Subject: Self-steering six-row combine

We build farm machinery and sell it through dealers to contractors who cut rice and barley in small, wet fields. They can no longer find practised drivers. They want a head-feeding combine on rubber tracks that steers itself along the rows while an operator rides in the cab and watches. We plan 300 a year, in the middle of the price range.

The crop stands in six rows, 300 mm apart, and the height of the ears varies by 250 mm. The machine should work at 1.5 m/s, leave stubble of 80 mm and lift its knife 600 mm to cross banks. It holds 2,000 L of grain. With a full tank it must not press on the ground with more than 40 kPa. The body must stay level across a 5° side slope and trim itself 2° nose to tail.

It should empty its tank within four minutes into a trailer with sides 2.5 m high. The trailer may stand on either side or behind, with its middle 1.8 m out from the machine's widest point.

For sheds and low loaders, keep it within 5.4 m long, 3.1 m wide over the mirrors and 3.3 m high, and under 5.5 t dry. The electrics are 12 V.

Seed growers must be able to clean it out between varieties without tools. There must be an emergency stop at the seat, and another within reach of someone standing beside the crop intake. Expect mud, standing water and a great deal of chaff.

We are a steel fabrication shop. Press tools for large panels don't pay at this volume, and machining hours are short.

---

**What a full machine weighs on wet ground**

Dry machine 4.8 t (estimate), fluids 0.2 t, grain 1.17 t and operator 0.1 t make 6.27 t, or 61.5 kN. This load governs the tracks, levelling and frame. The other hard cases are the unloading tube held out level and the header ram at its relief pressure.

**Fitting tank, thresher and tracks together**

1. **The tank stands beside the thresher.** Above it, 2,000 L on a plan of 0.75 x 2.0 m needs 1.33 m. That puts the top at 3.2 m, before sloping floors or an unloader. So the thresher takes the left, where the stalks travel, and the tank the right. The engine lies crosswise under the seat.

2. **Tracks 550 wide.** The flat run from the second roller to the idler is 1,567 mm: 61.5 kN / (2 x 0.55 x 1.567 m²) = 35.7 kPa. Tracks 450 wide would give 43.6 kPa. Road rollers run in sealed bearings behind mud seals. Each idler is pushed by a spring compressed 30 mm at 458 N/mm, 13.7 kN, so it follows when levelling changes the track's path.

3. **Bell cranks level the body.** Upright rams at the corners lose. The track lies 335 mm outside them, so half the weight makes 30.8 kN x 0.335 m = 10.3 kN m. Shared by two 40 mm rods, that is about 820 MPa. Instead each track frame hangs on two cranks, and the front one takes this moment. With the crank's own load it comes to about 12.2 kN m at the root of a 90 mm journal, or 170 MPa at rest, in S355. Fatigue at its shoulder, drawn without a fillet, has to be worked out. The rear crank is slotted so that the body can pitch.

4. **The frame carries the tank sideways.** Two main rails of 60 x 140 x 8 carry cross members of 100 x 60 x 8. About 4 kN on the end of one, 0.8 m out, gives 90 MPa. The fatigue life of its welds isn't shown and needs its own sum.

**Keeping hold of the stalks**

5. **One hydraulic motor drives pickups, star wheels and knife.** A belt or shaft drive would have to cross the header's pivot through 26.5° of swing; hoses cross it in a loop. At 300 rpm the six pickup chains run at 1.7 m/s and the knife averages 1.5 m/s, to suit the working speed.

6. **The depth chain swings to find the ears.** A cross chain carries the stalks left, and the depth chain hands them to the feed chain. Swinging it 14° over 1,160 mm shifts the stalks 280 mm lengthwise. An ear sensor and an electric actuator set it. Moving the thresher sideways instead would mean moving its belts too.

**Threshing and cleaning**

7. **Only ears enter the drum.** It is 446 mm across and 1,000 long, with a cone ahead of it. Belts and a bevel box bring 2,400 rpm down to about 506, which gives 14.7 m/s at the teeth. Tooth bars and the three concave sections are bolted in, because they wear.

8. **The sieve shakes 30 mm at 9 Hz**, which is 5 g, so its pans and screens have ribs or folded lips. A screw returns unthreshed ears to the grain pan. Troughs, riser feet and tank have doors with hand knobs.

**Reaching the trailer**

9. **A screw tube of 4.15 m turns on a column behind the tank.** It slews 270° and lifts 45°. The tank screw has a shorter pitch than the following ones, so the elbows never run full.

**Power on a 12 V machine**

10. **A 105 kW diesel, with hydraulics for the heavy axes.** Estimates are 28 kW for travel in mud (30% of the weight at 1.5 m/s), 37 kW for the drum and 25 kW for the rest. Lifting the header at full force takes 52 kN x 85 mm/s = 4.4 kW, or 370 A at 12 V. Of the positioning axes, only slewing and threshing depth are electric.

What each axis needs and gets:
- Tracks: 40% of the weight, for slope and mud, is 24.6 kN. The axles give 2 x 3.2 kN m / 0.1146 m = 55.8 kN.
- Levelling, each side: about 47 kN for an evenly loaded body of 5.2 t. An 80/40 ram pulls 52 kN, and 65 kN at relief.
- Header lift: about 5.7 kN m. The ram gives 52 kN x 0.41 m = 21 kN m at its worst position.
- Boom lift: about 3.5 kN m. The ram gives 27 kN x 0.18 m = 4.9 kN m at both ends.
- Slew: 3.5 kN m x sin 5° = 0.3 kN m, plus friction. The worm motor gives 0.72 kN m through a 70:18 gear pair.

11. **Two satellite receivers give place and heading.** A guidance display, two controllers and inclinometers in body and header share a CAN bus. Either stop button opens the stop relay directly.

**How 300 a year are made**

- Frames: box section and tube, sawn and welded in jigs. Bearing seats in the roller bosses are bored after welding, which would distort them.
- Thresher, tank and brackets: sheet, laser cut and folded. This needs no press tools.
- Large covers: ASA, vacuum formed, with a 3 mm wall. Their edges are rounded and their sides lean or curve so they leave the mould. Posts carry them.
- Dividers and fluid tanks: HDPE, rotationally moulded, since they are closed hollow shapes.
- Road wheels: ductile iron, sand cast and turned, 10,800 a year.
- Tines: PA6. At 27,600 a year they pay for an injection mould.
- Bought: engine, transmission, tracks, rams, motors, gearboxes, bearings, chains, belts, glass and electronics, except the two valve driver boards.

**Order of assembly**

1. Weld the frame, track frames, thresher housing, tank, header and cab.
2. Hang the left cranks, then set in the thresher complete with drum, sieve and belts.
3. Fit the fluid tanks, then the grain tank with its column.
4. Add the right cranks, transmission, valves and electrics, then the track frames, levelling rams and tracks.
5. Lower in the engine, fit its belts, then the cab and cooler.
6. Hang the thresher lid and the header, then set the unloading tube on its column.
7. Fit the covers. Hoses and looms are clipped along the frame and hang free across the moving joints.

For service, the air-screen door swings out after one knob, the thresher lid after two. The countershaft's outer bearing plate comes off for a change of belts.

**Check against the brief**

- Six rows at 300 mm: met.
- Ear height: met, 280 mm of shift.
- Working speed: the tracks reach 2.0 m/s; clean cutting at 1.5 m/s is to be tested.
- Stubble: met with the body at its drawn height, 70 mm; missed with it fully raised, 157 mm. Also missed on a side slope: the knife stays level with the body, while at 5° the ground falls 152 mm along it. To reach 80 mm when raised, the header must swing about 4° further down (77 mm / 1,190 mm), with its ram remounted to suit. On side slopes it must also tilt with the ground, by 5°. Whether the feed chain still takes the stalks then must be checked: tilted about its spine, the header would hand them over 36 mm too high or too low (410 mm x tan 5°).
- Knife lift: met, 660 mm with the body at its lowest.
- Tank: about 2,060 L to the brim; whether the riser's paddles throw grain into the far corners is to be tested.
- Ground pressure: 35.7 kPa as a mean. One end passes 40 kPa once the centre of gravity lies 32 mm off the middle of the flat run, and one track once it lies 76 mm aside. Its place must be worked out before release; the heavier side and end are to be tested.
- Side slope: the travel gives 5.6° (123.6 mm over 1,250); lifting the heavier side with a full tank is to be tested.
- Trim: 2.6° in the middle of the lift; missed at the lowest position and at full roll, where no crank travel is left. The front cranks need 37 mm more at the low end (1,070 mm x tan 2°); room over the tracks, and between sprocket and first roller, has to be worked out.
- Trailer: met. At 15° the sleeve hangs 3.1 m up, and the spout reaches 2.0 m beyond the left mirror and further on the right. The 270° of slew takes in the rear.
- Emptying: about 3 minutes with the screw half full; to be tested.
- Size: met, 4.89 m with the header fully up, 2.76 m wide, and 2.96 m high with the body raised.
- Dry mass: 4.8 t estimated; to be weighed.
- 12 V: met in voltage, with one battery; whether the alternator carries lamps, fans and slewing motor together needs a load sum.
- Cleaning without tools: missed. The chaffer is held by two screws as well as the hood's knobs, the unloader's elbows have no doors, and the box on top of the tailings riser is screwed shut. Hand catches that can't shake loose must replace the chaffer's screws, and each elbow and the box need a door with knobs. The upper two elbows lie 2.6 m up and take a ladder; whether a hand gets to the box, between thresher and tank, is to be tested.
- Stops: the seat's button stands about 350 mm ahead of the cushion. A short driver's reach to it is to be tested; if it fails, the button must move to an armrest. Missed at the crop intake. The outer one lies up to 1.96 m above the ground, too high for a short person. It must move lower, clear of the moving stalks. Its place has to be worked out, since their butts stick out over the left covers, and its reach there is to be tested.
- Price: not costed.
- Self-steering: how closely the receivers and controllers hold the rows is to be tested.
- Mud, water and chaff: the road rollers have mud seals, the idlers' bearings only their own lips. Mud seals must be added there; the whole is to be tested in wet fields.
- Machining: not added up; 36 road wheels and 18 roller bosses a machine must be set against the shop's hours.

Weak spots, for the buyer to accept or refuse except where a change is named (no answer yet):
- Nothing detects obstacles, so the operator must stay aboard. A seat switch must stop travel and header once the seat is empty; the way of its lead from the console to the seat has to be worked out.
- The diesel tank holds about 80 L, some three hours at full power.
- The grain tank doesn't swing out for service.
- There is no second threshing drum for the tailings, and no dust fan.
- The engine room lid is a plain plate and sags about 17 mm under the exhaust filter (378 N, 345 mm along a span of 1,080 mm). Two ribs must stiffen it, or the hot exhaust joint may work loose above the chaff.
- The idler fork's shank has no clearance in height inside its beam and must be dressed until it slides.

None of the changes named above is in the model that follows yet, and it can't be released without them.

design.py (build123d, millimetres) builds the pieces and their assembly, and ends with product, the parts list, where each made piece names the folder of its shop programs. Part 1 of 14:

FILE: design.py
"""Autonomous six-row head-feeding combine on rubber tracks. It faces -x; its left side is -y; the header is a little raised."""

from functools import cache
from math import acos, atan2, cos, degrees, radians, sin, sqrt, tan
from typing import NamedTuple

from build123d import *


X, Y, Z = Vector(1, 0, 0), Vector(0, 1, 0), Vector(0, 0, 1)
HERE = Location()
SIDES = (-1, 1)  # left, right
CUT = Mode.SUBTRACT
SKIN, POST, SHEET_POST = 3, 16, 25  # wall of the formed covers, and diameters of the posts that carry them on bars and on sheet
RIM_GAP = 0.2  # under a cover's trimmed edge
LEAD_HOLE = 7  # beside the stud of each lamp
CLOCK_PIN = (16, 5)  # its distance from a unit's stud, and its diameter
PITCH = {3: 0.5, 4: 0.7, 5: 0.8, 6: 1, 8: 1.25, 10: 1.5, 12: 1.75, 16: 2, 20: 2.5}
CLEARANCE = {3: 3.4, 4: 4.5, 5: 5.5, 6: 6.6, 8: 9, 10: 11, 12: 13.5, 16: 17.5, 20: 22}
RIVET_NUTS = {8: (11, 20), 12: (16.1, 28)}  # hole and length, for walls of 3 to 6 and of 5 to 8; threads of 10 and 16 leave 4 of shank to bulge behind the thickest
WIDE_WASHERS = {6: 1.6, 10: 2.5, 16: 3}  # their thickness; the screws on them are patch-locked and only drawn snug
HEXAGONS = {6: (10, 4, 5.2), 8: (13, 5.3, 6.8), 10: (16, 6.4, 8.4), 12: (18, 7.5, 10.8), 16: (24, 10, 14.8), 20: (30, 12.5, 18)}  # across flats, head, nut


def along(point, way, across=None):
    """A place whose z axis points the given way."""
    way = Vector(way).normalized()
    across = across or (X if abs(way.X) < 1e-6 else Y if abs(way.Y) < 1e-6 else Z.cross(way))
    return Location(Plane(point, x_dir=across, z_dir=way))


def side(y):
    """Sketch plane seen from the left: its x and y are the machine's x and z, and it grows toward -y."""
    return Plane((0, y, 0), X, -Y)


def front(x):
    """Sketch plane seen from behind: its x and y are the machine's y and z, and it grows toward +x."""
    return Plane((x, 0, 0), Y, X)


def level(z):
    return Plane.XY.offset(z)


def at_y(xz, y):
    x, z = tuple(xz)[:2]
    return Vector(x, y, z)


def placed(frame, point):
    return (frame * Pos(point)).position


def span(x0, x1, y0, y1, corner=0):
    return [(x0, y0, corner), (x1, y0, corner), (x1, y1, corner), (x0, y1, corner)]


def ring(inner, outer, z0, z1, chamfer=0.5):
    """The profile of a turned ring, by its diameters."""
    return [(inner / 2, z0, chamfer), (outer / 2, z0, chamfer), (outer / 2, z1, chamfer), (inner / 2, z1, chamfer)]


class Bar(NamedTuple):
    """A length of stock from start to end. size: (w, h, wall) of a box section or (d, wall) of a tube; cuts: normals of slanted ends."""

    start: tuple
    end: tuple
    size: tuple
    cuts: tuple = (None, None)
    across: Vector = None

    @property
    def place(self):
        return along(self.start, Vector(self.end) - Vector(self.start), self.across)

    @property
    def length(self):
        return (Vector(self.end) - Vector(self.start)).length


class Screws(NamedTuple):
    """Screws of one size that go in the same way; seats lie under their heads, in each of the given frames."""

    size: int
    length: float
    way: Vector
    seats: list
    frames: list = [HERE]

    @property
    def places(self):
        return [frame * along(seat, -Vector(self.way)) for frame in self.frames for seat in self.seats]

    def sunk(self, grip):
        return [place * Pos(0, 0, -grip) for place in self.places]

    def nuts(self, grip):
        return [place * Pos(0, 0, -grip) * Rot(180, 0, 0) for place in self.places]


class Gear(NamedTuple):
    module: float
    teeth: int
    backlash: float = 0.2


def inset(points, by):
    """A convex outline, drawn in on every side."""
    corners = kept = [Vector(p) for p in points]
    middle = sum(corners, Vector()) / len(corners)
    for a, b in zip(corners, corners[1:] + corners):
        inward = Z.cross(b - a).normalized()
        inward *= 1 if inward.dot(middle - a) > 0 else -1
        depths, clipped = [(p, inward.dot(p - a) - by) for p in kept], []
        for (p, u), (q, v) in zip(depths, depths[1:] + depths):
            clipped += [p] * (u >= 0) + ([p + (q - p) * (u / (u - v))] if u * v < 0 else [])
        kept = clipped
    return kept


def pad(points, height, slope):
    """The two layers of a swelling whose walls lean in by slope; a layer is (outline, height, inset)."""
    return [(points, 0, 0), (points, height, slope)]


def grip(x, z, width=90, height=28):
    return span(x - width / 2, x + width / 2, z - height / 2, z + height / 2, 10)


class Mound(NamedTuple):
    """A smooth swelling. Each row is a corner of its rim, anticlockwise, the matching corner of its flat top, and how far that corner's rounding reaches. full: 0.5 a dome, 0.9 nearly square."""

    rows: list
    height: float
    full: float = 0.7
    foot: float = 0


class Recess(NamedTuple):
    """A pocket with drafted walls and rounded edges; its floor is an outline on a plane that looks outward."""

    plane: Plane
    floor: list
    draft: float = 20
    radius: float = 6
    reach: float = 70
    edge: float = 11  # the radius of its mouth; none on a blunt crease

    @property
    def core(self):
        low = inset([p[:2] for p in self.floor], self.radius)
        high = [b + (u - v) * (self.reach * tan(radians(self.draft)) / abs(u.cross(v).Z))
                for a, b, c in zip(low[-1:] + low, low, low[1:] + low) for u, v in [((b - a).normalized(), (c - b).normalized())]]
        return [self.plane.from_local_coords((p.X, p.Y, self.radius + z)) for layer, z in ((low, 0), (high, self.reach)) for p in layer]


class Skin(NamedTuple):
    """A formed cover: convex swellings with rounded edges, and mounds, that stand on a sketch plane, toward its normal or (way -1) against it. Its windows are routed out."""

    plane: Plane
    pads: list
    radius: float = 14
    way: int = 1
    windows: list = ()
    mounds: list = ()
    recesses: list = ()

    @property
    def rim(self):
        return Plane(self.plane.origin, self.plane.x_dir, self.plane.z_dir * self.way)

    @property
    def cores(self):
        return [[self.plane.from_local_coords((p.X, p.Y, self.way * (z - self.radius))) for points, z, by in layers for p in inset(points, by + self.radius)] for layers in self.pads]


def post(length, d=POST):
    """A tapped post that carries a cover."""
    return Bar((0, 0, 0), (0, 0, length), (d, 0))


def under(screws, bar, wall=SKIN):
    """The places of the posts that these screws go into."""
    return [place * Pos(0, 0, -wall - bar.length) for place in screws.places]


def flights(core, start, length, count):
    """The places of a screw's sectional flights, end to end along its core."""
    return [core * Pos(0, 0, start + length * k) for k in range(count)]


# Main frame
DECK = 610  # top of the cross members
MAIN_Y, MAIN_HEIGHT, FRAME_END = 190, 140, 2416
MAIN_Z = DECK - 60 - MAIN_HEIGHT / 2
NOSE_X, NOSE_T = -22, 25  # the plate that carries the transmission
MAIN_RAILS = [Bar((NOSE_X + NOSE_T, s * MAIN_Y, MAIN_Z), (FRAME_END, s * MAIN_Y, MAIN_Z), (60, MAIN_HEIGHT, 8)) for s in SIDES]
LEFT_RAIL = Bar((-170, -1085, DECK - 40), (2180, -1085, DECK - 40), (50, 80, 5), (None, (1, 0, -1.2)))
RIGHT_RAIL = Bar((-612, 1030, DECK - 30), (FRAME_END, 1030, DECK - 30), (60, 60, 6), (X - Y, None))
CROSS_X = (130, 880, 1625, 2080)
CROSS_WIDTH = 100  # they carry the grain tank as cantilevers
CROSS_MIDDLES = [x + s * (CROSS_WIDTH - 60) / 2 for x, s in zip(CROSS_X, (1, -1, 1, -1))]
CROSS_MEMBERS = [Bar((x, -1060, DECK - 30), (x, 1000, DECK - 30), (CROSS_WIDTH, 60, 8)) for x in CROSS_MIDDLES]

# Undercarriage
TRACK_Y, TRACK_WIDTH, TRACK_PITCH = 625, 550, 90
TRACK_BELT, TRACK_LUG, LUG_PITCH = 25, 35, 135
WHEEL_R = 90
ROLLER_Z = TRACK_BELT + TRACK_LUG + WHEEL_R
ROLLERS = [(20, ROLLER_Z + 15), (230, ROLLER_Z), *((x, ROLLER_Z - 1) for x in (430, 650, 850, 1070, 1270, 1530))]  # the weight presses them into the rubber
CARRIER, SPROCKET, IDLER = (1170, 340), (-125, 318), (1797.5, 205)  # the idler draws 53 pitches taut
SPROCKET_R, SPROCKET_TEETH, IDLER_R = 100, 8, 145
TRACK_CORD = 14.6  # depth of the steel cords, which run on the sprocket's pitch circle
TRACK_WHEELS = [(*SPROCKET, SPROCKET_R), (*ROLLERS[0], WHEEL_R), (*ROLLERS[1], WHEEL_R), (*IDLER, IDLER_R), (*CARRIER, WHEEL_R)]
TRACKS = [Pos(0, s * TRACK_Y, 0) for s in SIDES]
BEAM_Z, FRAME_PLATE, BEAM_STRAP_T = 245, 12, 8
TRACK_BEAM = Bar((380, 0, BEAM_Z), (1560, 0, BEAM_Z), (60, 80, 5))
CROWN_X = IDLER[0] - 200  # its screw sets the fork 30 either way, for fitting the track and for wear
FORK_SHANK = Bar((CROWN_X - 343, 0, BEAM_Z), (CROWN_X + 22, 0, BEAM_Z), (49, 70, 4))
HUBS = [track * along(at_y(c, 0), Y) for track in TRACKS for c in (*ROLLERS, CARRIER)]
HUB_ENDS = [hub * Rot(a, 0, 0) for hub in HUBS for a in (0, 180)]
BEARING_SEAT, SEAL_SEAT, HUB_HALF, WHEEL_HUB, BOSS_R = 22, 40, 48, 40, 46  # sealed bearings 6208, 40 x 80 x 18, behind mud seals in a greased boss
IDLER_HUBS = [track * along(at_y(IDLER, 0), Y) for track in TRACKS]
IDLER_ENDS = [hub * Rot(a, 0, 0) for hub in IDLER_HUBS for a in (0, 180)]
IDLER_SEAT, IDLER_BORE_R, FORK_HALF, FORK_T = 4, 39.985, 24.5, 10  # bearings 6208, 40 x 80 x 18, in 80 N7: the idler takes twice the track's pull
SEAT_R, ROLLER_SHAFT_R, BORING_STOCK = 39.985, 20, 0.4  # 80 N7; the seats of bosses and hubs are bored after welding
ROLLER_BOSS = [(36, -BEARING_SEAT), (SEAT_R, -BEARING_SEAT), (SEAT_R, -HUB_HALF, 0.8), (BOSS_R, -HUB_HALF, 1), (BOSS_R, HUB_HALF, 1), (SEAT_R, HUB_HALF, 0.8), (SEAT_R, BEARING_SEAT), (36, BEARING_SEAT)]
ROLLER_SHAFT = [(0, -115), (10, -115, 1.5), (10, -84), (ROLLER_SHAFT_R, -84, 0.8), (ROLLER_SHAFT_R, -BEARING_SEAT), (24, -BEARING_SEAT, 0.5), (24, BEARING_SEAT, 0.5), (ROLLER_SHAFT_R, BEARING_SEAT), (ROLLER_SHAFT_R, 84, 0.8), (10, 84), (10, 115, 1.5), (0, 115)]
SEAL_JOURNAL = (25, 2)  # its radius and its shoulder
ROAD_WHEEL = [(ROLLER_SHAFT_R + 0.025, SEAL_SEAT - HUB_HALF, 0.5), (25, SEAL_SEAT - HUB_HALF, 0.8), SEAL_JOURNAL, (28, 2), (32, 16, 3), (78, 16, 3), (79, 3), (WHEEL_R, 3, 1.5), (WHEEL_R, 63, 1.5), (81, 63), (79, 26, 3), (32, 26, 3), (31, WHEEL_HUB), (ROLLER_SHAFT_R + 0.025, WHEEL_HUB, 0.5)]
IDLER_WHEEL = [(36, -IDLER_SEAT), (IDLER_BORE_R, -IDLER_SEAT), (IDLER_BORE_R, -22, 0.8), (56, -22), (58, -7, 3), (122, -7, 3), (124, -20), (IDLER_R, -20, 2), (IDLER_R, 20, 2), (124, 20), (122, 7, 3), (58, 7, 3), (56, 22), (IDLER_BORE_R, 22, 0.8), (IDLER_BORE_R, IDLER_SEAT), (36, IDLER_SEAT)]
IDLER_AXLE = [(0, -62), (10, -62, 1.5), (10, -24), (20, -24, 0.8), (20, -IDLER_SEAT), (24, -IDLER_SEAT, 0.5), (24, IDLER_SEAT, 0.5), (20, IDLER_SEAT), (20, 24, 0.8), (10, 24), (10, 62, 1.5), (0, 62)]
TENSION_LUG = Bar((1535, 0, BEAM_Z + 40), (1535, 0, 340), (50, 50, 0))
FLAT_LUG, LUG_HOLES = Bar((-FORK_HALF, 0, 5), (FORK_HALF, 0, 5), (70, 10, 0)), (13, 10)  # one tapped lug serves as leaf seat, foot, paddle and fork crown
LUG_HALF, LUG_T = FLAT_LUG.size[0] / 2, FLAT_LUG.size[1]
FORK_CROWNS = [track * along((CROWN_X + k * LUG_T, 0, BEAM_Z + 35 + LUG_HALF), X, Y) for k in (0, 1) for track in TRACKS]
# The screw pushes the fork through a die spring of 458 N/mm, with 13.7 kN. Levelling shortens the track's path by up to 43 and lengthens it by up to 15:
# the idler follows, with 3.9 to 17.2 kN. In reverse, the spring's guide stops the fork after 8
IDLER_SPRING, SPRING_FREE, SPRING_FITTED, SPRING_COILS, SPRING_WIRE, RECOIL = (39, 61), 152, 122, 8, 12, 8  # ISO 10243, for a rod of 38 and a hole of 63
GUIDE_FLANGE, GUIDE_SOCKET, JACK_Z = 12, 8, 312
SPRING_GUIDE = [(6.5, GUIDE_SOCKET - GUIDE_FLANGE), (10.25, GUIDE_SOCKET - GUIDE_FLANGE), (10.25, -GUIDE_FLANGE, 0.5), (29.5, -GUIDE_FLANGE, 1), (29.5, 0, 0.5), (18.75, 0), (18.75, SPRING_FITTED - RECOIL, 2), (6.5, SPRING_FITTED - RECOIL)]
SPRING_SEATS = [track * along((CROWN_X - SPRING_FITTED, 0, JACK_Z + BEAM_STRAP_T), X) for track in TRACKS]
TRACK_JACKS = [track * Pos(GUIDE_SOCKET - GUIDE_FLANGE - SPRING_FITTED, 0, BEAM_STRAP_T) for track in TRACKS]
TENSION_SCREW = Screws(20, 150, X, [(CROWN_X - 150, 0, JACK_Z)], TRACK_JACKS)
SPROCKET_T, SPROCKET_PILOT = 25, 60
SPROCKETS = [along(at_y(SPROCKET, s * (TRACK_Y - SPROCKET_T / 2)), s * Y) for s in SIDES]
SPROCKET_BOLTS = Screws(12, 45, -Z, [(50 * cos(radians(a)), 50 * sin(radians(a)), SPROCKET_T) for a in range(0, 360, 60)], SPROCKETS)

# Levelling: bell cranks and rams
CRANK_Y, CRANK_GAP, CRANK_T = 290, 32, 15
CRANK_PIVOTS = [(40, 335), (1110, 335)]
CRANK_ARM, CRANK_HORN, CRANK_REAR_HORN = (290, -90), (-40, 160), (40, 160)
CRANK_SLOT, REAR_SHAFT_R = 50, 52
CRANK_HALF = CRANK_GAP / 2 + CRANK_T
CRANKS = [[Pos(at_y(pivot, s * CRANK_Y)) for s in SIDES] for pivot in CRANK_PIVOTS]
SEAL_WIDTH, GREASE_GROOVE, GREASE_HOLE = 4, 6, 5.5  # each bush lies between two dust seals; a nipple in its hub feeds a groove round the journal


def greased_bush(inner, outer, z0, z1):
    half = GREASE_GROOVE / 2
    return [*ring(inner, outer, z0 + SEAL_WIDTH, z1 - SEAL_WIDTH), (inner / 2, half), (inner / 2 + 1, half), (inner / 2 + 1, -half), (inner / 2, -half)]


CRANK_HUB, CRANK_BUSH = ring(60, 80, -35, 35), greased_bush(50.15, 60.08, -35, 35)
HUB_REACH, HUB_OUT, FRONT_CHEEK_R = CRANK_Y - MAIN_Y, 51, 78
LONG_HUB, LONG_BUSH = ring(100, 124, 0.5 - HUB_REACH, HUB_OUT - 0.5), greased_bush(90.2, 100.09, 0.5 - HUB_REACH, HUB_OUT - 0.5)
LONG_HUBS = [at * along(at_y(c, 0), s * Y, out) for at, s in zip(CRANKS[0], SIDES) for c, out in (((0, 0), -X - Z), (CRANK_ARM, X))]
REAR_HUBS = [at * along((0, 0, 0), Y, -X) for at in CRANKS[1]]
CRANK_WEBS = [at * along((0, 0, 0), s * at_y(CRANK_ARM, 0).cross(Y), at_y(CRANK_ARM, 0)) for at in CRANKS[0] for s in SIDES]
FRONT_SHAFT = [(0, -CRANK_Y - HUB_OUT), (45, -CRANK_Y - HUB_OUT, 1), (45, HUB_REACH - CRANK_Y), (52, HUB_REACH - CRANK_Y, 1), (52, CRANK_Y - HUB_REACH, 1), (45, CRANK_Y - HUB_REACH), (45, CRANK_Y + HUB_OUT, 1), (0, CRANK_Y + HUB_OUT)]
CRANK_SHAFT = [(0, -CRANK_Y - 35.5), (25, -CRANK_Y - 35.5, 1), (25, 35.5 - CRANK_Y), (REAR_SHAFT_R, 35.5 - CRANK_Y, 1), (REAR_SHAFT_R, CRANK_Y - 35.5, 1), (25, CRANK_Y - 35.5), (25, CRANK_Y + 35.5, 1), (0, CRANK_Y + 35.5)]
STUB_LENGTH = TRACK_Y - 30 - FRAME_PLATE - CRANK_Y + 35.5
STUB_R, STUB_CHEEK_R = 44, 70  # the front stub runs through both roller plates; the rear one flares out on the inner plate
TRACK_STUB = [(0, 0), (25, 0, 1), (25, 71), (35, 71, 1), (35, STUB_LENGTH - 130), (55, STUB_LENGTH - 30), (55, STUB_LENGTH, 4), (0, STUB_LENGTH)]
FRONT_STUB_LENGTH = TRACK_Y + 36 + FRAME_PLATE - CRANK_Y + HUB_REACH
FRONT_STUB = [(0, 0), (45, 0, 1), (45, HUB_REACH + HUB_OUT), (58, HUB_REACH + HUB_OUT, 1), (58, HUB_REACH + 70), (STUB_R, HUB_REACH + 210), (STUB_R, FRONT_STUB_LENGTH, 2), (0, FRONT_STUB_LENGTH)]
FRONT_STUBS, STUBS = ([along((x + CRANK_ARM[0], s * (CRANK_Y - reach), BEAM_Z), s * Y) for s in SIDES] for (x, _), reach in zip(CRANK_PIVOTS, (HUB_REACH, 35.5)))
KEEPER_T = 8
LARGE_KEEPERS, KEEPERS = ([along(at_y(pivot, s * (CRANK_Y + out)), s * Y) for s in SIDES] + [stub * Rot(180, 0, 0) for stub in stubs] for pivot, stubs, out in zip(CRANK_PIVOTS, (FRONT_STUBS, STUBS), (HUB_OUT, 35.5)))
LARGE_KEEPER_BOLTS = Screws(16, 45, -Z, [(0, 0, KEEPER_T)], LARGE_KEEPERS)  # all keeper bolts go in with thread locker
KEEPER_BOLTS = Screws(16, 45, -Z, [(0, 0, KEEPER_T)], KEEPERS)
RAM_Z = CRANK_PIVOTS[0][1] + CRANK_HORN[1]
RAM_EYE, RAM_PIN, LEVEL_RAM, PITCH_RAM = 31.5, 25, 400, CRANK_PIVOTS[1][0] - CRANK_PIVOTS[0][0]
LIFT_BASE = CRANK_PIVOTS[1][0] + CRANK_REAR_HORN[0] + LEVEL_RAM
LIFT_RAMS = [along((LIFT_BASE, s * CRANK_Y, RAM_Z), -X) for s in SIDES]
PITCH_RAMS = [along((CRANK_PIVOTS[1][0] + CRANK_HORN[0], s * CRANK_Y, RAM_Z), -X) for s in SIDES]
CLEVIS_PIN = [(0, -CRANK_HALF - 8), (18, -CRANK_HALF - 8, 1), (18, -CRANK_HALF), (12.475, -CRANK_HALF), (12.475, CRANK_HALF - 0.2, 0.5), (6.5, CRANK_HALF - 0.2), (6.5, CRANK_HALF + 3), (8, CRANK_HALF + 4), (8, CRANK_HALF + 21, 1.2), (0, CRANK_HALF + 21)]  # the shoulder stops the washer before the cheeks pinch the eye
LEVEL_PINS = [along((x, s * CRANK_Y, RAM_Z), -s * Y) for s in SIDES for x in (CRANK_PIVOTS[0][0] + CRANK_HORN[0], CRANK_PIVOTS[1][0] + CRANK_HORN[0], LIFT_BASE - LEVEL_RAM, LIFT_BASE)]

# Transmission
HST_INPUT = (-160, 730)
TRANSMISSION_BOLTS = Screws(16, 45, -X, [(NOSE_X + NOSE_T, y, z) for y in (-118, 118) for z in (410, 510)])

GUIDE_TOP, GUIDE_SOLE, TRACK_GUIDE_T = ROLLERS[2][1] - BOSS_R, TRACK_BELT + TRACK_LUG + 6, 20  # the guide is welded under the six middle bosses, and reaches 16 down between the core lugs
TRACK_GUIDE = [(110, GUIDE_TOP, 4), (110, GUIDE_TOP - 12, 4), (240, GUIDE_SOLE, 100), (1400, GUIDE_SOLE, 100), (1460, GUIDE_TOP, 10), (1435, BEAM_Z - 40), (1400, BEAM_Z - 40), (1400, GUIDE_TOP, 20)]

# Shafts, bearings and belts that all parts of the machine share
HEX, HEX_FIT, HEX_SLIP = 25, 24.96, 25.06  # across the flats of every drive shaft, of the hubs that are pressed on, and of those with a set screw
BEARING_BOLTS_AT = [(-50, 0, 12), (50, 0, 12)]  # two-bolt flange of the bearings and the work motors
CORE = (38, 4.5)  # the tube of every screw conveyor
BELT_DEPTH, GROOVE_DEPTH, FLANK = 12, 15, 0.35  # ISO 4183: a belt wedges on the flanks, clear of the groove's floor
RIB_PITCH, BELT_BAND = 17.5, 3  # banded narrow belts 15J, ISO 5290
CHAIN_PITCH, CHAIN_TEETH, CHAIN_R, CHAIN_PIN, CHAIN_TIP = 19.05, 18, 49, 6, 10  # 12A, ISO 606: the rollers sit at CHAIN_R; pins and tooth tips lie so much further out
CHAIN_INSIDE, CHAIN_WIDTH, CHAIN_PINS, CHAIN_PLATE = 12.6, 22.6, 26.9, 2.4  # between the inner plates, over the outer ones, over the pins; one plate
CHAIN_BACK = CHAIN_R + 12


class Belt(NamedTuple):
    """A V belt, or several under one band."""

    width: float
    ribs: int = 1

    @property
    def middles(self):
        return [RIB_PITCH * (k - (self.ribs - 1) / 2) for k in range(self.ribs)]

    @property
    def edge(self):
        return self.middles[-1] + self.width / 2 + (5 if self.ribs == 1 else 4)

    def grooves(self, r, z=0):
        top, foot = self.width / 2, self.width / 2 - FLANK * GROOVE_DEPTH
        return [(r - sunk, round(z + middle + aside, 2)) for middle in self.middles for sunk, aside in ((0, -top), (GROOVE_DEPTH, -foot), (GROOVE_DEPTH, foot), (0, top))]


NARROW, WIDE, HEAVY = Belt(17), Belt(15.2, 3), Belt(15.2, 4)


def pulley(d, belt, bore=HEX_SLIP):
    """The profile of a V pulley about z = 0, with its hub toward +z."""
    r, edge = d / 2, round(belt.edge, 2)
    return [(bore / 2, -edge, 0.5), (r, -edge, 0.8), *belt.grooves(r), (r, edge, 0.8), (24, edge), (24, edge + 13, 0.8), (bore / 2, edge + 13, 0.5)]


def set_screws(pulleys, belt):
    """One in each pulley's hub, on a flat of the shaft."""
    return Screws(8, 12, -Y, [(0, HEX / 2 + 12, belt.edge + 6.5)], pulleys)


TENSIONER_ARM, TENSIONER_R, TENSIONER_SEAT, TENSIONER_D = 150, 45, 25, 78
TENSIONER = "rubber-spring belt tensioner, up to 1,500 N, arm 150, front bolted, with a ball bearing roller: steel 180 x 70 for banded belts, PA6 90 x 36 for single ones"
BELT_ROLLER_R, BELT_ARM_PAD = 90, post(24, 80)  # a banded 15J belt is bent back no tighter than its least pulley of 180


def tensioner(roller, angle, y, way):
    """The frame of a belt tensioner that stands on the plane y; seen from its roller, its foot lies at the given angle."""
    reach = Vector(cos(radians(angle)), 0, sin(radians(angle))) * TENSIONER_ARM
    return along(at_y(roller, y) + reach, way, -reach)


def roller_on(frame, outside):
    return frame * Pos(TENSIONER_ARM, 0, 75) * Rot(0 if outside else 180, 0, 0) * Pos(0, 0, 3.5)


PULLEYS = {"small": pulley(90, NARROW), "middle": pulley(170, NARROW), "large": pulley(260, NARROW), "wide": pulley(170, WIDE), "counter": pulley(260, WIDE), "pump": pulley(170, HEAVY)}

# Engine and its room
CRANK, ENGINE_FAN, COUNTERSHAFT, DRUM_INPUT = (540, 880), (440, 1095), (330, 1100), (402, 1560)
TRAVEL_BELT_Y, THRESHER_BELT_Y, DRUM_BELT_Y, FAN_BELT_Y, FLYWHEEL_Y = 22, -45, -118, 815, 60
ENGINE_FEET = [(x, y) for x in (340, 740) for y in (200, 720)]
ENGINE_BEARERS = [Bar((CROSS_MIDDLES[0] + CROSS_WIDTH / 2, y, DECK - 30), (CROSS_MIDDLES[1] - CROSS_WIDTH / 2, y, DECK - 30), (60, 60, 6)) for y in (200, 720, -320, -590, -860)]
MOUNT_HEIGHT = 30
ENGINE_MOUNTS = [Pos(x, y, DECK) for x, y in ENGINE_FEET]  # the belts pull with 9 kN, up to 6.5 kN on one mount
MOUNT_BOLTS = Screws(12, 45, -Z, [(s * 55, 0, 5) for s in SIDES], ENGINE_MOUNTS)
ENGINE_BOLTS = Screws(16, 45, -Z, [(0, 0, MOUNT_HEIGHT + 20)], ENGINE_MOUNTS)
ENGINE_PULLEY_AT = along(at_y(CRANK, FLYWHEEL_Y), -Y)
ENGINE_PULLEY = [(25, 0, 1), (85, 0, 0.8), *HEAVY.grooves(85, FLYWHEEL_Y - TRAVEL_BELT_Y), *WIDE.grooves(85, FLYWHEEL_Y - THRESHER_BELT_Y), (85, 135, 0.8), (60, 135, 1), (60, 16), (25, 16, 1)]
FLYWHEEL_BOLTS = Screws(12, 45, -Z, [(43 * cos(radians(a)), 43 * sin(radians(a)), 16) for a in range(0, 360, 60)], [ENGINE_PULLEY_AT])
# The engine turns anticlockwise as seen from its flywheel (SAE J824), so each belt runs round its wheels as they are listed.
# A sprung roller presses on the back of the slack run, which leaves the driving pulley, and can take up 2% of its belt or more.
# 460 N give a new travel belt 1.4 kN of slack tension, and 1,050 N a worn one; its four ribs pass 80 kW
TRAVEL_ROLLER, THRESHER_ROLLER, DRUM_ROLLER, TENSIONER_PLATE_Y = (178, 925), (586, 1104), (510, 1308), -91
BANDED_BACK = -BELT_ROLLER_R - BELT_BAND
TRAVEL_BELT = [(*CRANK, 85), (*TRAVEL_ROLLER, BANDED_BACK), (*HST_INPUT, 85)]
THRESHER_BELT = [(*CRANK, 85), (*THRESHER_ROLLER, BANDED_BACK), (*COUNTERSHAFT, 130)]
DRUM_BELT = [(*COUNTERSHAFT, 85), (*DRUM_ROLLER, BANDED_BACK), (*DRUM_INPUT, 85)]
PUMP_PULLEY = along(at_y(HST_INPUT, TRAVEL_BELT_Y), Y)
WIDE_PULLEYS = [along(at_y(c, DRUM_BELT_Y), Y) for c in (COUNTERSHAFT, DRUM_INPUT)]
PUMP_SET_SCREW, WIDE_SET_SCREWS = set_screws([PUMP_PULLEY], HEAVY), set_screws(WIDE_PULLEYS, WIDE)
FAN_BELT = [(*CRANK, 60), (*ENGINE_FAN, 60)]
ROOM_X, ROOM_Z, CAB_Y = 825, 1395, (-45, 1035)
ROOM_POSTS = [Bar((x, y, DECK), (x, y, ROOM_Z - 25), (50, 50, 4)) for x in (135, ROOM_X + 50) for y in CAB_Y]
ROOM_RAILS = [Bar((110, y, ROOM_Z), (ROOM_X + 75, y, ROOM_Z), (50, 50, 5)) for y in CAB_Y]
COOLER_BOLTS = Screws(12, 45, -Z, [(x, 1030, DECK + 8) for x in (200, 700)])
ROOM_LID_Z = ROOM_Z + 25
ROOM_LID_BOLTS = Screws(8, 25, -Z, [(x, y, ROOM_LID_Z + 4) for x in (540, 800) for y in CAB_Y])
CLEANER, MUFFLER = (720, 800), (680, 300)
AIR_PIPE, EXHAUST_PIPE, CANISTER_Z = 80, 76, ROOM_LID_Z + 100
TAIL_PIPE = [(*MUFFLER, 1904), (*MUFFLER, 2090), (MUFFLER[0] + 60, 10, 2070)]  # blows out over the thresher, away from the roof
CANISTER_BOLTS = Screws(8, 25, -Z, [(x + d, y, ROOM_LID_Z + 10) for x, y in (CLEANER, MUFFLER) for d in (-135, 135)])
INTAKE = [(*CLEANER, 1800), (*CLEANER, 2330), (950, CLEANER[1], 2570), (950, CLEANER[1], 2700)]

# Thresher and cleaner
WALL_Y, WALL_T = (-930, -180), 5  # outer faces of the left and the right wall
INSIDE_Y = (WALL_Y[0] + WALL_T, WALL_Y[1] - WALL_T)
INSIDE, THRESHER_Y = INSIDE_Y[1] - INSIDE_Y[0], sum(WALL_Y) / 2
DRUM_Z, DRUM_D, DRUM_X, DRUM_LENGTH, TOOTH_HEIGHT = DRUM_INPUT[1], 446, 755, 1000, 55
END_WALL_X = (475, 1780)
FAN, GRAIN_SCREW, TAILINGS_SCREW, SIEVE_SHAFT, CHOPPER = (665, 820), (1080, 705), (1530, 705), (1880, 960), (2070, 1250)
CHOPPER_TAIL = [(2195, DECK + 3 * WALL_T), (2290, 760, 20), (2290, 1450, 20), (2195, 1600, 20)]
SIEVE_GUIDE, SIEVE_THROW = (640, 1085), 15
SIEVE_SLOT = [Vector(SIEVE_GUIDE) + Vector(50, 17.5) * t for t in (-0.2, 0.8)]
BELT_Y = (-981, -1022)  # the two planes of belts on the left
FEED_Y, FEED_FRONT, FEED_REAR, MOUTH_Y = -1000, (119, 1357), (1880, 1550), -320
FEED_CHAIN = [(*FEED_FRONT, CHAIN_R), (*FEED_REAR, CHAIN_R)]
COMB_TIES, COMB_TILT, DOOR_TIES = [(1890, 1245), (2255, 1325)], 20, [(2265.5, z) for z in (1270, 800)]
COMBS = [Pos(at_y(c, THRESHER_Y)) * Rot(0, -COMB_TILT * k, 0) for k, c in enumerate(COMB_TIES)]
TIES = [(492.5, 720), (492.5, 1220), (1305, 780), (1797.5, 1260)]
FAN_FLOOR = [(END_WALL_X[0], 700), (END_WALL_X[0], DECK + 30), (790, DECK + 30), (853, 822)]
TIE = Bar((0, 0, 0), (0, 0, INSIDE), (25, 25, 0))
TIE_PLACES = [along(at_y(c, INSIDE_Y[0]), Y) for c in TIES]
TAPPED_TIES = [*(at * along(-Y * INSIDE / 2, Y, Z) for at in COMBS), *(along(at_y(c, INSIDE_Y[0]), Y) for c in DOOR_TIES)]
TIE_HOLES = [(TIE.size[0] / 2, 0, INSIDE / 2 + s * 220) for s in SIDES]
WALL_BOLTS = Screws(10, 20, Y, [at_y(c, WALL_Y[0]) for c in (*TIES, *DOOR_TIES, *COMB_TIES)])
FOLLOWER_D, FOLLOWER_END = 32, 16.6
SIEVE_ROLLERS = Screws(12, 25, -Z, [(0, 0, 0)], [along(at_y(SIEVE_GUIDE, y), -s * Y) for y, s in zip(INSIDE_Y, SIDES)])
FOOT_BOLTS = Screws(12, 45, -Z, [(x, y, DECK + WALL_T) for x in (CROSS_X[1], CROSS_X[3]) for y in (WALL_Y[0] - 32, WALL_Y[1] + 32)])
LEFT_BEARINGS = [along(at_y(c, WALL_Y[0]), -Y) for c in (COUNTERSHAFT, FAN, GRAIN_SCREW, TAILINGS_SCREW, SIEVE_SHAFT, CHOPPER)]
RIGHT_BEARINGS = [along(at_y(c, WALL_Y[1]), Y) for c in (COUNTERSHAFT, FAN, SIEVE_SHAFT, CHOPPER)]
DRUM_BEARING = along((END_WALL_X[1] + WALL_T, THRESHER_Y, DRUM_Z), X)
FEED_MOTOR = along(at_y(FEED_REAR, INSIDE_Y[0]), Y)
THRESHER_BEARING_BOLTS = Screws(8, 25, -Z, BEARING_BOLTS_AT, [*LEFT_BEARINGS, *RIGHT_BEARINGS, DRUM_BEARING, FEED_MOTOR])
COUNTER_BAR = Bar(at_y(COUNTERSHAFT, -1052), at_y(COUNTERSHAFT, 48), (HEX, 0))
CROSS_SHAFT = Bar((0, -1012, 0), (0, WALL_Y[1] + 76, 0), (HEX, 0))
DRUM_BAR = Bar((END_WALL_X[0] - 44, THRESHER_Y, DRUM_Z), (END_WALL_X[1] + 42, THRESHER_Y, DRUM_Z), (HEX, 0))
DRUM_SHELL = Bar((DRUM_X, THRESHER_Y, DRUM_Z), (DRUM_X + DRUM_LENGTH, THRESHER_Y, DRUM_Z), (DRUM_D, 4))
CONE_LENGTH, CONE_NOSE, CONE_T, CONE_BEND = 242, 75, 3, 15  # the cone's nose lies above the mouth, so the ears meet only its flank
DRUM_CONE = [(DRUM_D / 2 - CONE_T, CONE_LENGTH - CONE_T), (DRUM_D / 2 - CONE_T, CONE_LENGTH - 18), (CONE_NOSE, 0), (30.15, 0)]  # its inside
TOOTH_BAR_T, TOOTH_PITCH, BAR_TEETH = 8, 150, 6
TOOTH_ROWS = [DRUM_SHELL.place * Rot(0, 0, 60 * n) * Pos(DRUM_D / 2, 0, 70 + TOOTH_PITCH * n / 6) for n in range(6)]
TOOTH_BAR_BOLTS = Screws(8, 25, -X, [(TOOTH_BAR_T, 0, TOOTH_PITCH * (k + 0.5)) for k in range(BAR_TEETH - 1)], TOOTH_ROWS)  # thread-locked
DRUM_TOOTH = [(0, -30, 0), (0, -30, 14), (0, 0, TOOTH_HEIGHT - TOOTH_BAR_T + 3), (0, 30, 14), (0, 30, 0)]
DRUM_TEETH = [row * Pos(TOOTH_BAR_T, 0, TOOTH_PITCH * k) * Rot(0, 90, 0) * Rot(0, 0, 90) for row in TOOTH_ROWS for k in range(BAR_TEETH)]
DRUM_BOX_BOLTS = Screws(10, 20, -X, [(END_WALL_X[0] + WALL_T, THRESHER_Y + y, DRUM_Z + z) for y in (-50, 50) for z in (-50, 50)])
# The concave wraps 150 degrees of the drum, 14 clear of its teeth, and a wing closes it to each wall. Its three sections are bolted in, so that each can be renewed
CONCAVE_R, CONCAVE_T, CONCAVE_FACET, CONCAVE_FACETS = DRUM_D / 2 + TOOTH_HEIGHT + 14, 3, 25, range(-2, 4)
CONCAVE_LENGTH, CONCAVE_WINGS = 432, (-120, 55)
CONCAVES = [Pos((sum(END_WALL_X) + WALL_T) / 2 + k * (CONCAVE_LENGTH + 1), THRESHER_Y, DRUM_Z) for k in (-1, 1, 0)]
CONCAVE_BOLTS = Screws(8, 16, -Z, [(s * 80, 0, 0) for s in SIDES], [at * along((0, y - THRESHER_Y, z + s * 30), s * Y) for y, z, s in zip(WALL_Y, CONCAVE_WINGS, SIDES) for at in CONCAVES])
# The scroll opens from its tongue, 6 clear of the blades, round to the fan's floor. Its tail and the floor's ramp aim the wind up under the chaffer
FAN_SCROLL, SCROLL_T = [(825, 992), (745, 962), (715, 993, 90), (488, 993, 168), (488, DECK + 37, 170), (700, DECK + 37)], 2
RISER_Y, RISER_TUBE, RISER_TOPS = 20, (152, 2), (2260, 1820)
RISER_FOOT = Bar((0, WALL_Y[1], 0), (0, RISER_Y, 0), RISER_TUBE, (None, Y + Z))
RISERS = [Bar(at_y(c, RISER_Y), (c[0], RISER_Y, top), RISER_TUBE, (Y + Z, None)) for c, top in zip((GRAIN_SCREW, TAILINGS_SCREW), RISER_TOPS)]
RISER_CORNERS = [Location(Plane(at_y(c, RISER_Y), Z, Y)) for c in (GRAIN_SCREW, TAILINGS_SCREW)]
CORNER_LUG, CORNER_SOCKET = -25, 28  # along the inlet of a corner gearbox: its lugs, and the floor of its sockets
CORNER_GEARBOX = "bevel gearbox 1:1 for a tube elbow: size 152 for the risers, size 194 with module 4.5 for the unloader"
RISER_SCREWS = [Screws(8, 16, -s * Y, [(0, s * RISER_TUBE[0] / 2, CORNER_LUG)], RISER_CORNERS) for s in SIDES]
RISER_SCREWS_A, RISER_SCREWS_B = RISER_SCREWS
CROSS_CORE = Bar((0, INSIDE_Y[0] + 2, 0), (0, RISER_Y - 75, 0), CORE)
CROSS_FLIGHT = 210  # two turns
LONG_STUB = Bar((0, 0, 0), (0, 0, 234), (HEX, 0))
HOPPER_TOP = 2385
RISER_CORES = [Bar((c[0], RISER_Y, c[1] + 75), (c[0], RISER_Y, top), CORE) for c, top in ((GRAIN_SCREW, HOPPER_TOP - 67), (TAILINGS_SCREW, RISER_TOPS[1] + 96))]
RISER_BEARING = Pos(GRAIN_SCREW[0], RISER_Y, HOPPER_TOP)  # without it the long screw would whirl at its working speed
RETURN_SCREWS = Screws(6, 16, -Z, [(TAILINGS_SCREW[0] + s * 112, y, RISER_TOPS[1] + 6) for s in SIDES for y in (-50, 70)])
RETURN_BEARING = Pos(TAILINGS_SCREW[0], RISER_Y, RISER_TOPS[1] + 106)
RETURN_BEARING_BOLTS = Screws(8, 25, -Z, BEARING_BOLTS_AT, [RETURN_BEARING])
THROWERS = [Pos(c[0], RISER_Y, top + 6) * Rot(0, 0, a) * along(((CORE[0] + FLAT_LUG.length) / 2, LUG_T / 2, LUG_HALF), -Y, X)
            for c, top in zip((GRAIN_SCREW, TAILINGS_SCREW), RISER_TOPS) for a in (0, 180)]  # paddles at the heads of the risers' screws
# The paddles beat the tailings out and throw them down a chute of 38 degrees, onto the grain pan at the front of the sieve
RETURN_WAY, RETURN_TUBE = [Vector(TAILINGS_SCREW[0], -120, RISER_TOPS[1]), Vector(940, -120, 1355), Vector(870, -250, 1235)], (102, 2)
RETURN_MITRE = sum(((b - a).normalized() for a, b in zip(RETURN_WAY, RETURN_WAY[1:])), Vector())
RETURN_CHUTE, RETURN_SPOUT = Bar(*RETURN_WAY[:2], RETURN_TUBE, (Z, RETURN_MITRE)), Bar(*RETURN_WAY[1:], RETURN_TUBE, (RETURN_MITRE, None))
SIEVE_Y = (INSIDE_Y[0] + 12, INSIDE_Y[1] - 12)
ECCENTRICS = [along(at_y(SIEVE_SHAFT, y), -s * Y, X) for y, s in zip(SIEVE_Y, SIDES)]
ECCENTRIC_FLAT = Rot(0, 0, 60) * Pos(2.5, 0, 0)  # the set screw takes the flat on the thin side, where the drill meets the hub nearly square
ECCENTRIC_SCREWS = Screws(8, 12, -Y, [(0, HEX / 2 + 12, 28)], [at * ECCENTRIC_FLAT for at in ECCENTRICS])
SIEVE_PIN = (SIEVE_SHAFT[0] + SIEVE_THROW, SIEVE_SHAFT[1])
SIEVE_TOP, SIEVE_INSIDE = [(514, 1152), (1965, 1100)], (SIEVE_Y[0] + 3, SIEVE_Y[1] - 3)
PAN_LENGTH, PAN_LIP, GRAIN_SCREEN_X, GRAIN_SCREEN_Z = 250, 20, (910, 1320), 930
PANS = [Pos(x, THRESHER_Y, z) * Rot(0, 0, heading) * Rot(0, fall, 0) for x, z, heading, fall in ((517, 1130, 0, 2), (750, 1096, 0, 2), (1862, 1005, 180, 30))]
# The sieve shakes at 9 Hz, with 5 g at its rear. Ribs or folded lips stiffen every sheet, so that none flaps on its edges
CHAFFER_X, CHAFFER_Z, CHAFFER_T, CHAFFER_PITCH = (960, 1950), 1060, 1.5, 40
# Twelve louvres turn on pins in the chaffer's flanges. One link sets them all from 25 to 55 degrees, which opens them from 19 to 39, and a bolt in its curved slot clamps it
PIN, LOUVRE_PITCH, LOUVRE_COUNT, LOUVRE_SET, LOUVRE_SWING = (8, 50), 50, 12, 40, 15
LOUVRE_HALF, LOUVRE_ARM, LOUVRE_T, LINK_T, LINK_HALF = 324, 52, 2, 3, 8
LOUVRES = [Pos(1060 + LOUVRE_PITCH * k, THRESHER_Y, CHAFFER_Z + 22) * Rot(0, -LOUVRE_SET, 0) for k in range(LOUVRE_COUNT)]
LOUVRE_PINS = [at * along((x, y - PIN[1] / 2, 0), Y) for at in LOUVRES for x, y in ((0, -329), (0, 329), (-LOUVRE_ARM, 0))]
LOUVRE_EYES = [placed(at, -X * LOUVRE_ARM) for at in LOUVRES]
LOUVRE_CLAMP = Screws(8, 16, Y, [(LOUVRES[-1].position.X + 50, THRESHER_Y - LINK_T / 2, CHAFFER_Z - SHEET_POST / 2)])
STRAW_SLOTS_X = 1720  # behind the louvres, unthreshed ears fall through slots to the tailings screw


def on_slope(line, share):
    """The place so far along a line that is seen from the left; its z is square to the line."""
    a, b = (at_y(p, 0) for p in line)
    return along(a + (b - a) * share, (b - a).cross(Y), b - a)


SHEDDER, SHEDDER_LENGTH = [(0, 70), (0, 48), (42, 6)], 1390  # on each wall: it roofs the gap beside the sieve, 18 clear of its highest swing
SHEDDERS = [Pos(0, y, 0) * on_slope(SIEVE_TOP, 0.476) * Rot(0, 0, 90 + 90 * s) for y, s in zip(INSIDE_Y, SIDES)]
CHOPPER_DISCS, CHOPPER_T = 8, 3
CHOPPER_SPACER = Bar((0, 0, 0), (0, 0, (WALL_Y[1] - WALL_Y[0] + 4 - CHOPPER_DISCS * CHOPPER_T) / (CHOPPER_DISCS + 1)), CORE)
TAILINGS_CORE = RISER_CORES[1].place * Pos(0, 0, 20 + CHOPPER_SPACER.length)  # a cross screw's tube, lengthened by sleeves on its stubs
TAILINGS_SLEEVES = [TAILINGS_CORE * Pos(0, 0, z) for z in (-CHOPPER_SPACER.length, CROSS_CORE.length, CROSS_CORE.length + CHOPPER_SPACER.length)]
CHOPPER_STACK = [along(at_y(CHOPPER, WALL_Y[0] - 2 + k * (CHOPPER_SPACER.length + CHOPPER_T)), Y) for k in range(CHOPPER_DISCS + 1)]
COMB = [(-15, TIE.size[0] / 2), (25, TIE.size[0] / 2), (150, -40)]  # the straw slides down the rear comb; the discs draw it onto the front one, and slice it there
SHEAR_BOLTS = Screws(8, 16, -X, TIE_HOLES, [at * Pos(3, 0, 0) for at in TAPPED_TIES[:2]])
EAR_NOTCH, EAR_CHUTE_SLOPE = (1990, 1380), 42  # the ear ends of long straw slide down a chute, through this notch in the right wall, into the chopper
# The cleaner opens by hand knobs: the chopper hood comes off, so that the chaffer can slide out, and there are two doors under each trough and one under each riser's foot
HAND_DOOR_T, HAND_DOOR_LENGTH, DOOR_LEG, KNOB_AT, SCREW_TROUGH_R, HAND_HOLE, HAND_HOLE_AT = 2, 200, 75, 55, RISER_TUBE[0] / 2, 100, 110
TROUGH_DOORS_Y = [THRESHER_Y + s * 170 for s in SIDES]
TAIL_KNOBS = Screws(8, 16, -X, TIE_HOLES, [at * Pos(HAND_DOOR_T, 0, 0) for at in TAPPED_TIES[2:]])
TROUGH_DOORS, FOOT_DOORS = ([Pos(at_y(c, y)) for c in (GRAIN_SCREW, TAILINGS_SCREW) for y in row] for row in (TROUGH_DOORS_Y, [WALL_Y[1] + HAND_HOLE_AT]))
TROUGH_KNOBS, FOOT_KNOBS = (Screws(8, 16, Z, [(KNOB_AT, 0, -SCREW_TROUGH_R - HAND_DOOR_T)], [at * Rot(0, 0, a) * Rot(0, -45, 0) for at in doors for a in (0, 180)]) for doors in (TROUGH_DOORS, FOOT_DOORS))
BELT_ROLLERS = {"chopper": (445, 865), "cleaner": (762, 776)}
BELT_IDLERS, BELT_IDLER_R, IDLER_HUB = {"chopper": (850, 1030), "cleaner": (1305, 840)}, 40, 34  # they lay each belt a quarter round the fan's and the screws' pulleys
CLEANER_BELT = [(*COUNTERSHAFT, 45), (*BELT_ROLLERS["cleaner"], -TENSIONER_R), (*GRAIN_SCREW, 85), (*BELT_IDLERS["cleaner"], -BELT_IDLER_R), (*TAILINGS_SCREW, 85), (*SIEVE_SHAFT, 130)]
CHOPPER_BELT = [(*COUNTERSHAFT, 85), (*BELT_ROLLERS["chopper"], -TENSIONER_R), (*FAN, 85), (*BELT_IDLERS["chopper"], -BELT_IDLER_R), (*CHOPPER, 130)]  # 14 m/s, for fan and chopper
IDLER_POST, IDLER_BOLT_SEAT = post(35, 60), 18
IDLER_POSTS = [along(at_y(BELT_IDLERS[name], WALL_Y[0] - k * IDLER_POST.length), -Y) for name, k in (("chopper", 0), ("cleaner", 0), ("cleaner", 1))]
IDLER_BOLTS = Screws(10, 35, -Z, [(0, 0, IDLER_POST.length + IDLER_BOLT_SEAT)], IDLER_POSTS[::2])
BELT_ARMS = [tensioner(TRAVEL_ROLLER, -25, TENSIONER_PLATE_Y, Y), *(tensioner(roller, angle, WALL_Y[1] + BELT_ARM_PAD.length, Y) for roller, angle in ((THRESHER_ROLLER, -38), (DRUM_ROLLER, 65)))]
BELT_ARM_BOLTS = Screws(16, 45, -Z, [(0, 0, TENSIONER_SEAT)], BELT_ARMS)
TENSIONERS = [tensioner(roller, angle, WALL_Y[0], -Y) for roller, angle in zip(BELT_ROLLERS.values(), (146, -26))]
TENSIONER_ROLLERS = [roller_on(at, name == "cleaner") for at, name in zip(TENSIONERS, BELT_ROLLERS)]
TENSIONER_BOLTS = Screws(16, 45, -Z, [(0, 0, TENSIONER_SEAT)], TENSIONERS)
SMALL_PULLEYS, MIDDLE_PULLEYS, SIEVE_PULLEYS = ([along(at_y(c, BELT_Y[k]), -Y) for c, k in row] for row in (
    ((COUNTERSHAFT, 1),), ((GRAIN_SCREW, 1), (TAILINGS_SCREW, 1), (COUNTERSHAFT, 0), (FAN, 0)), ((SIEVE_SHAFT, 1), (CHOPPER, 0))))
NARROW_SET_SCREWS = set_screws(SMALL_PULLEYS + MIDDLE_PULLEYS + SIEVE_PULLEYS, NARROW)
CLUTCH, CLUTCH_ANCHOR = along(at_y(COUNTERSHAFT, THRESHER_BELT_Y), Y, X), (445, 1005)
COIL_Z = (31, 61)
CLUTCH_POST = Bar(at_y(CLUTCH_ANCHOR, WALL_Y[1]), at_y(CLUTCH_ANCHOR, WALL_Y[1] + 140), (SHEET_POST, 0))
CLUTCH_BOLT = Screws(6, 16, -Y, [CLUTCH_POST.end + Y * 6])
# A third bearing carries the countershaft outside the clutch, so both banded belts pull between two bearings: 60 MPa of bending. Its plate comes off to change them
OUTER_PLATE_Y, OUTER_PLATE_T = CAB_Y[0] + 25 + 2 * IDLER_POST.length, 8
OUTER_BEARING = along(at_y(COUNTERSHAFT, OUTER_PLATE_Y), -Y)
OUTER_BEARING_BOLTS = Screws(8, 25, -Z, BEARING_BOLTS_AT, [OUTER_BEARING])

OUTER_PLATE_BOLTS = Screws(10, 20, -Y, [(x, OUTER_PLATE_Y + OUTER_PLATE_T, z) for x, z in ((ROOM_POSTS[0].start[0], COUNTERSHAFT[1]), (ROOM_POSTS[0].start[0], 1300), (COUNTERSHAFT[0], ROOM_Z - 10))])
OUTER_POSTS = [at * Pos(0, 0, -k * IDLER_POST.length) for k in (2, 1) for at in OUTER_PLATE_BOLTS.sunk(OUTER_PLATE_T)]
CHAIN_SET = 15  # a chain's roller is set so far either way in its slot
UNIT_CHAIN, TINE_CHAIN = 22, 16  # from a plate to the middle of its chain: the pins clear the heads of M8 bolts by 3, or the bare plate by 2.5
TINE_LINE, TINE_HEEL = CHAIN_R + CHAIN_PIN, 11
ROLLER_CAP = TINE_LINE - TINE_HEEL - 0.1  # a standing cap covers each roller's bearing; the tines' heels ride on it, so that they stand up as they come round
ROLLER_STUD = [(0, 0), (15, 0, 1), (15, UNIT_CHAIN + 7), (ROLLER_CAP, UNIT_CHAIN + 7), (ROLLER_CAP, UNIT_CHAIN + 11), (15, UNIT_CHAIN + TINE_CHAIN), (0, UNIT_CHAIN + TINE_CHAIN)]  # a spacer sets the roller high or low on it
CHAIN_ROLLER = ring(30.1, 2 * CHAIN_R, -6, 6, 1)
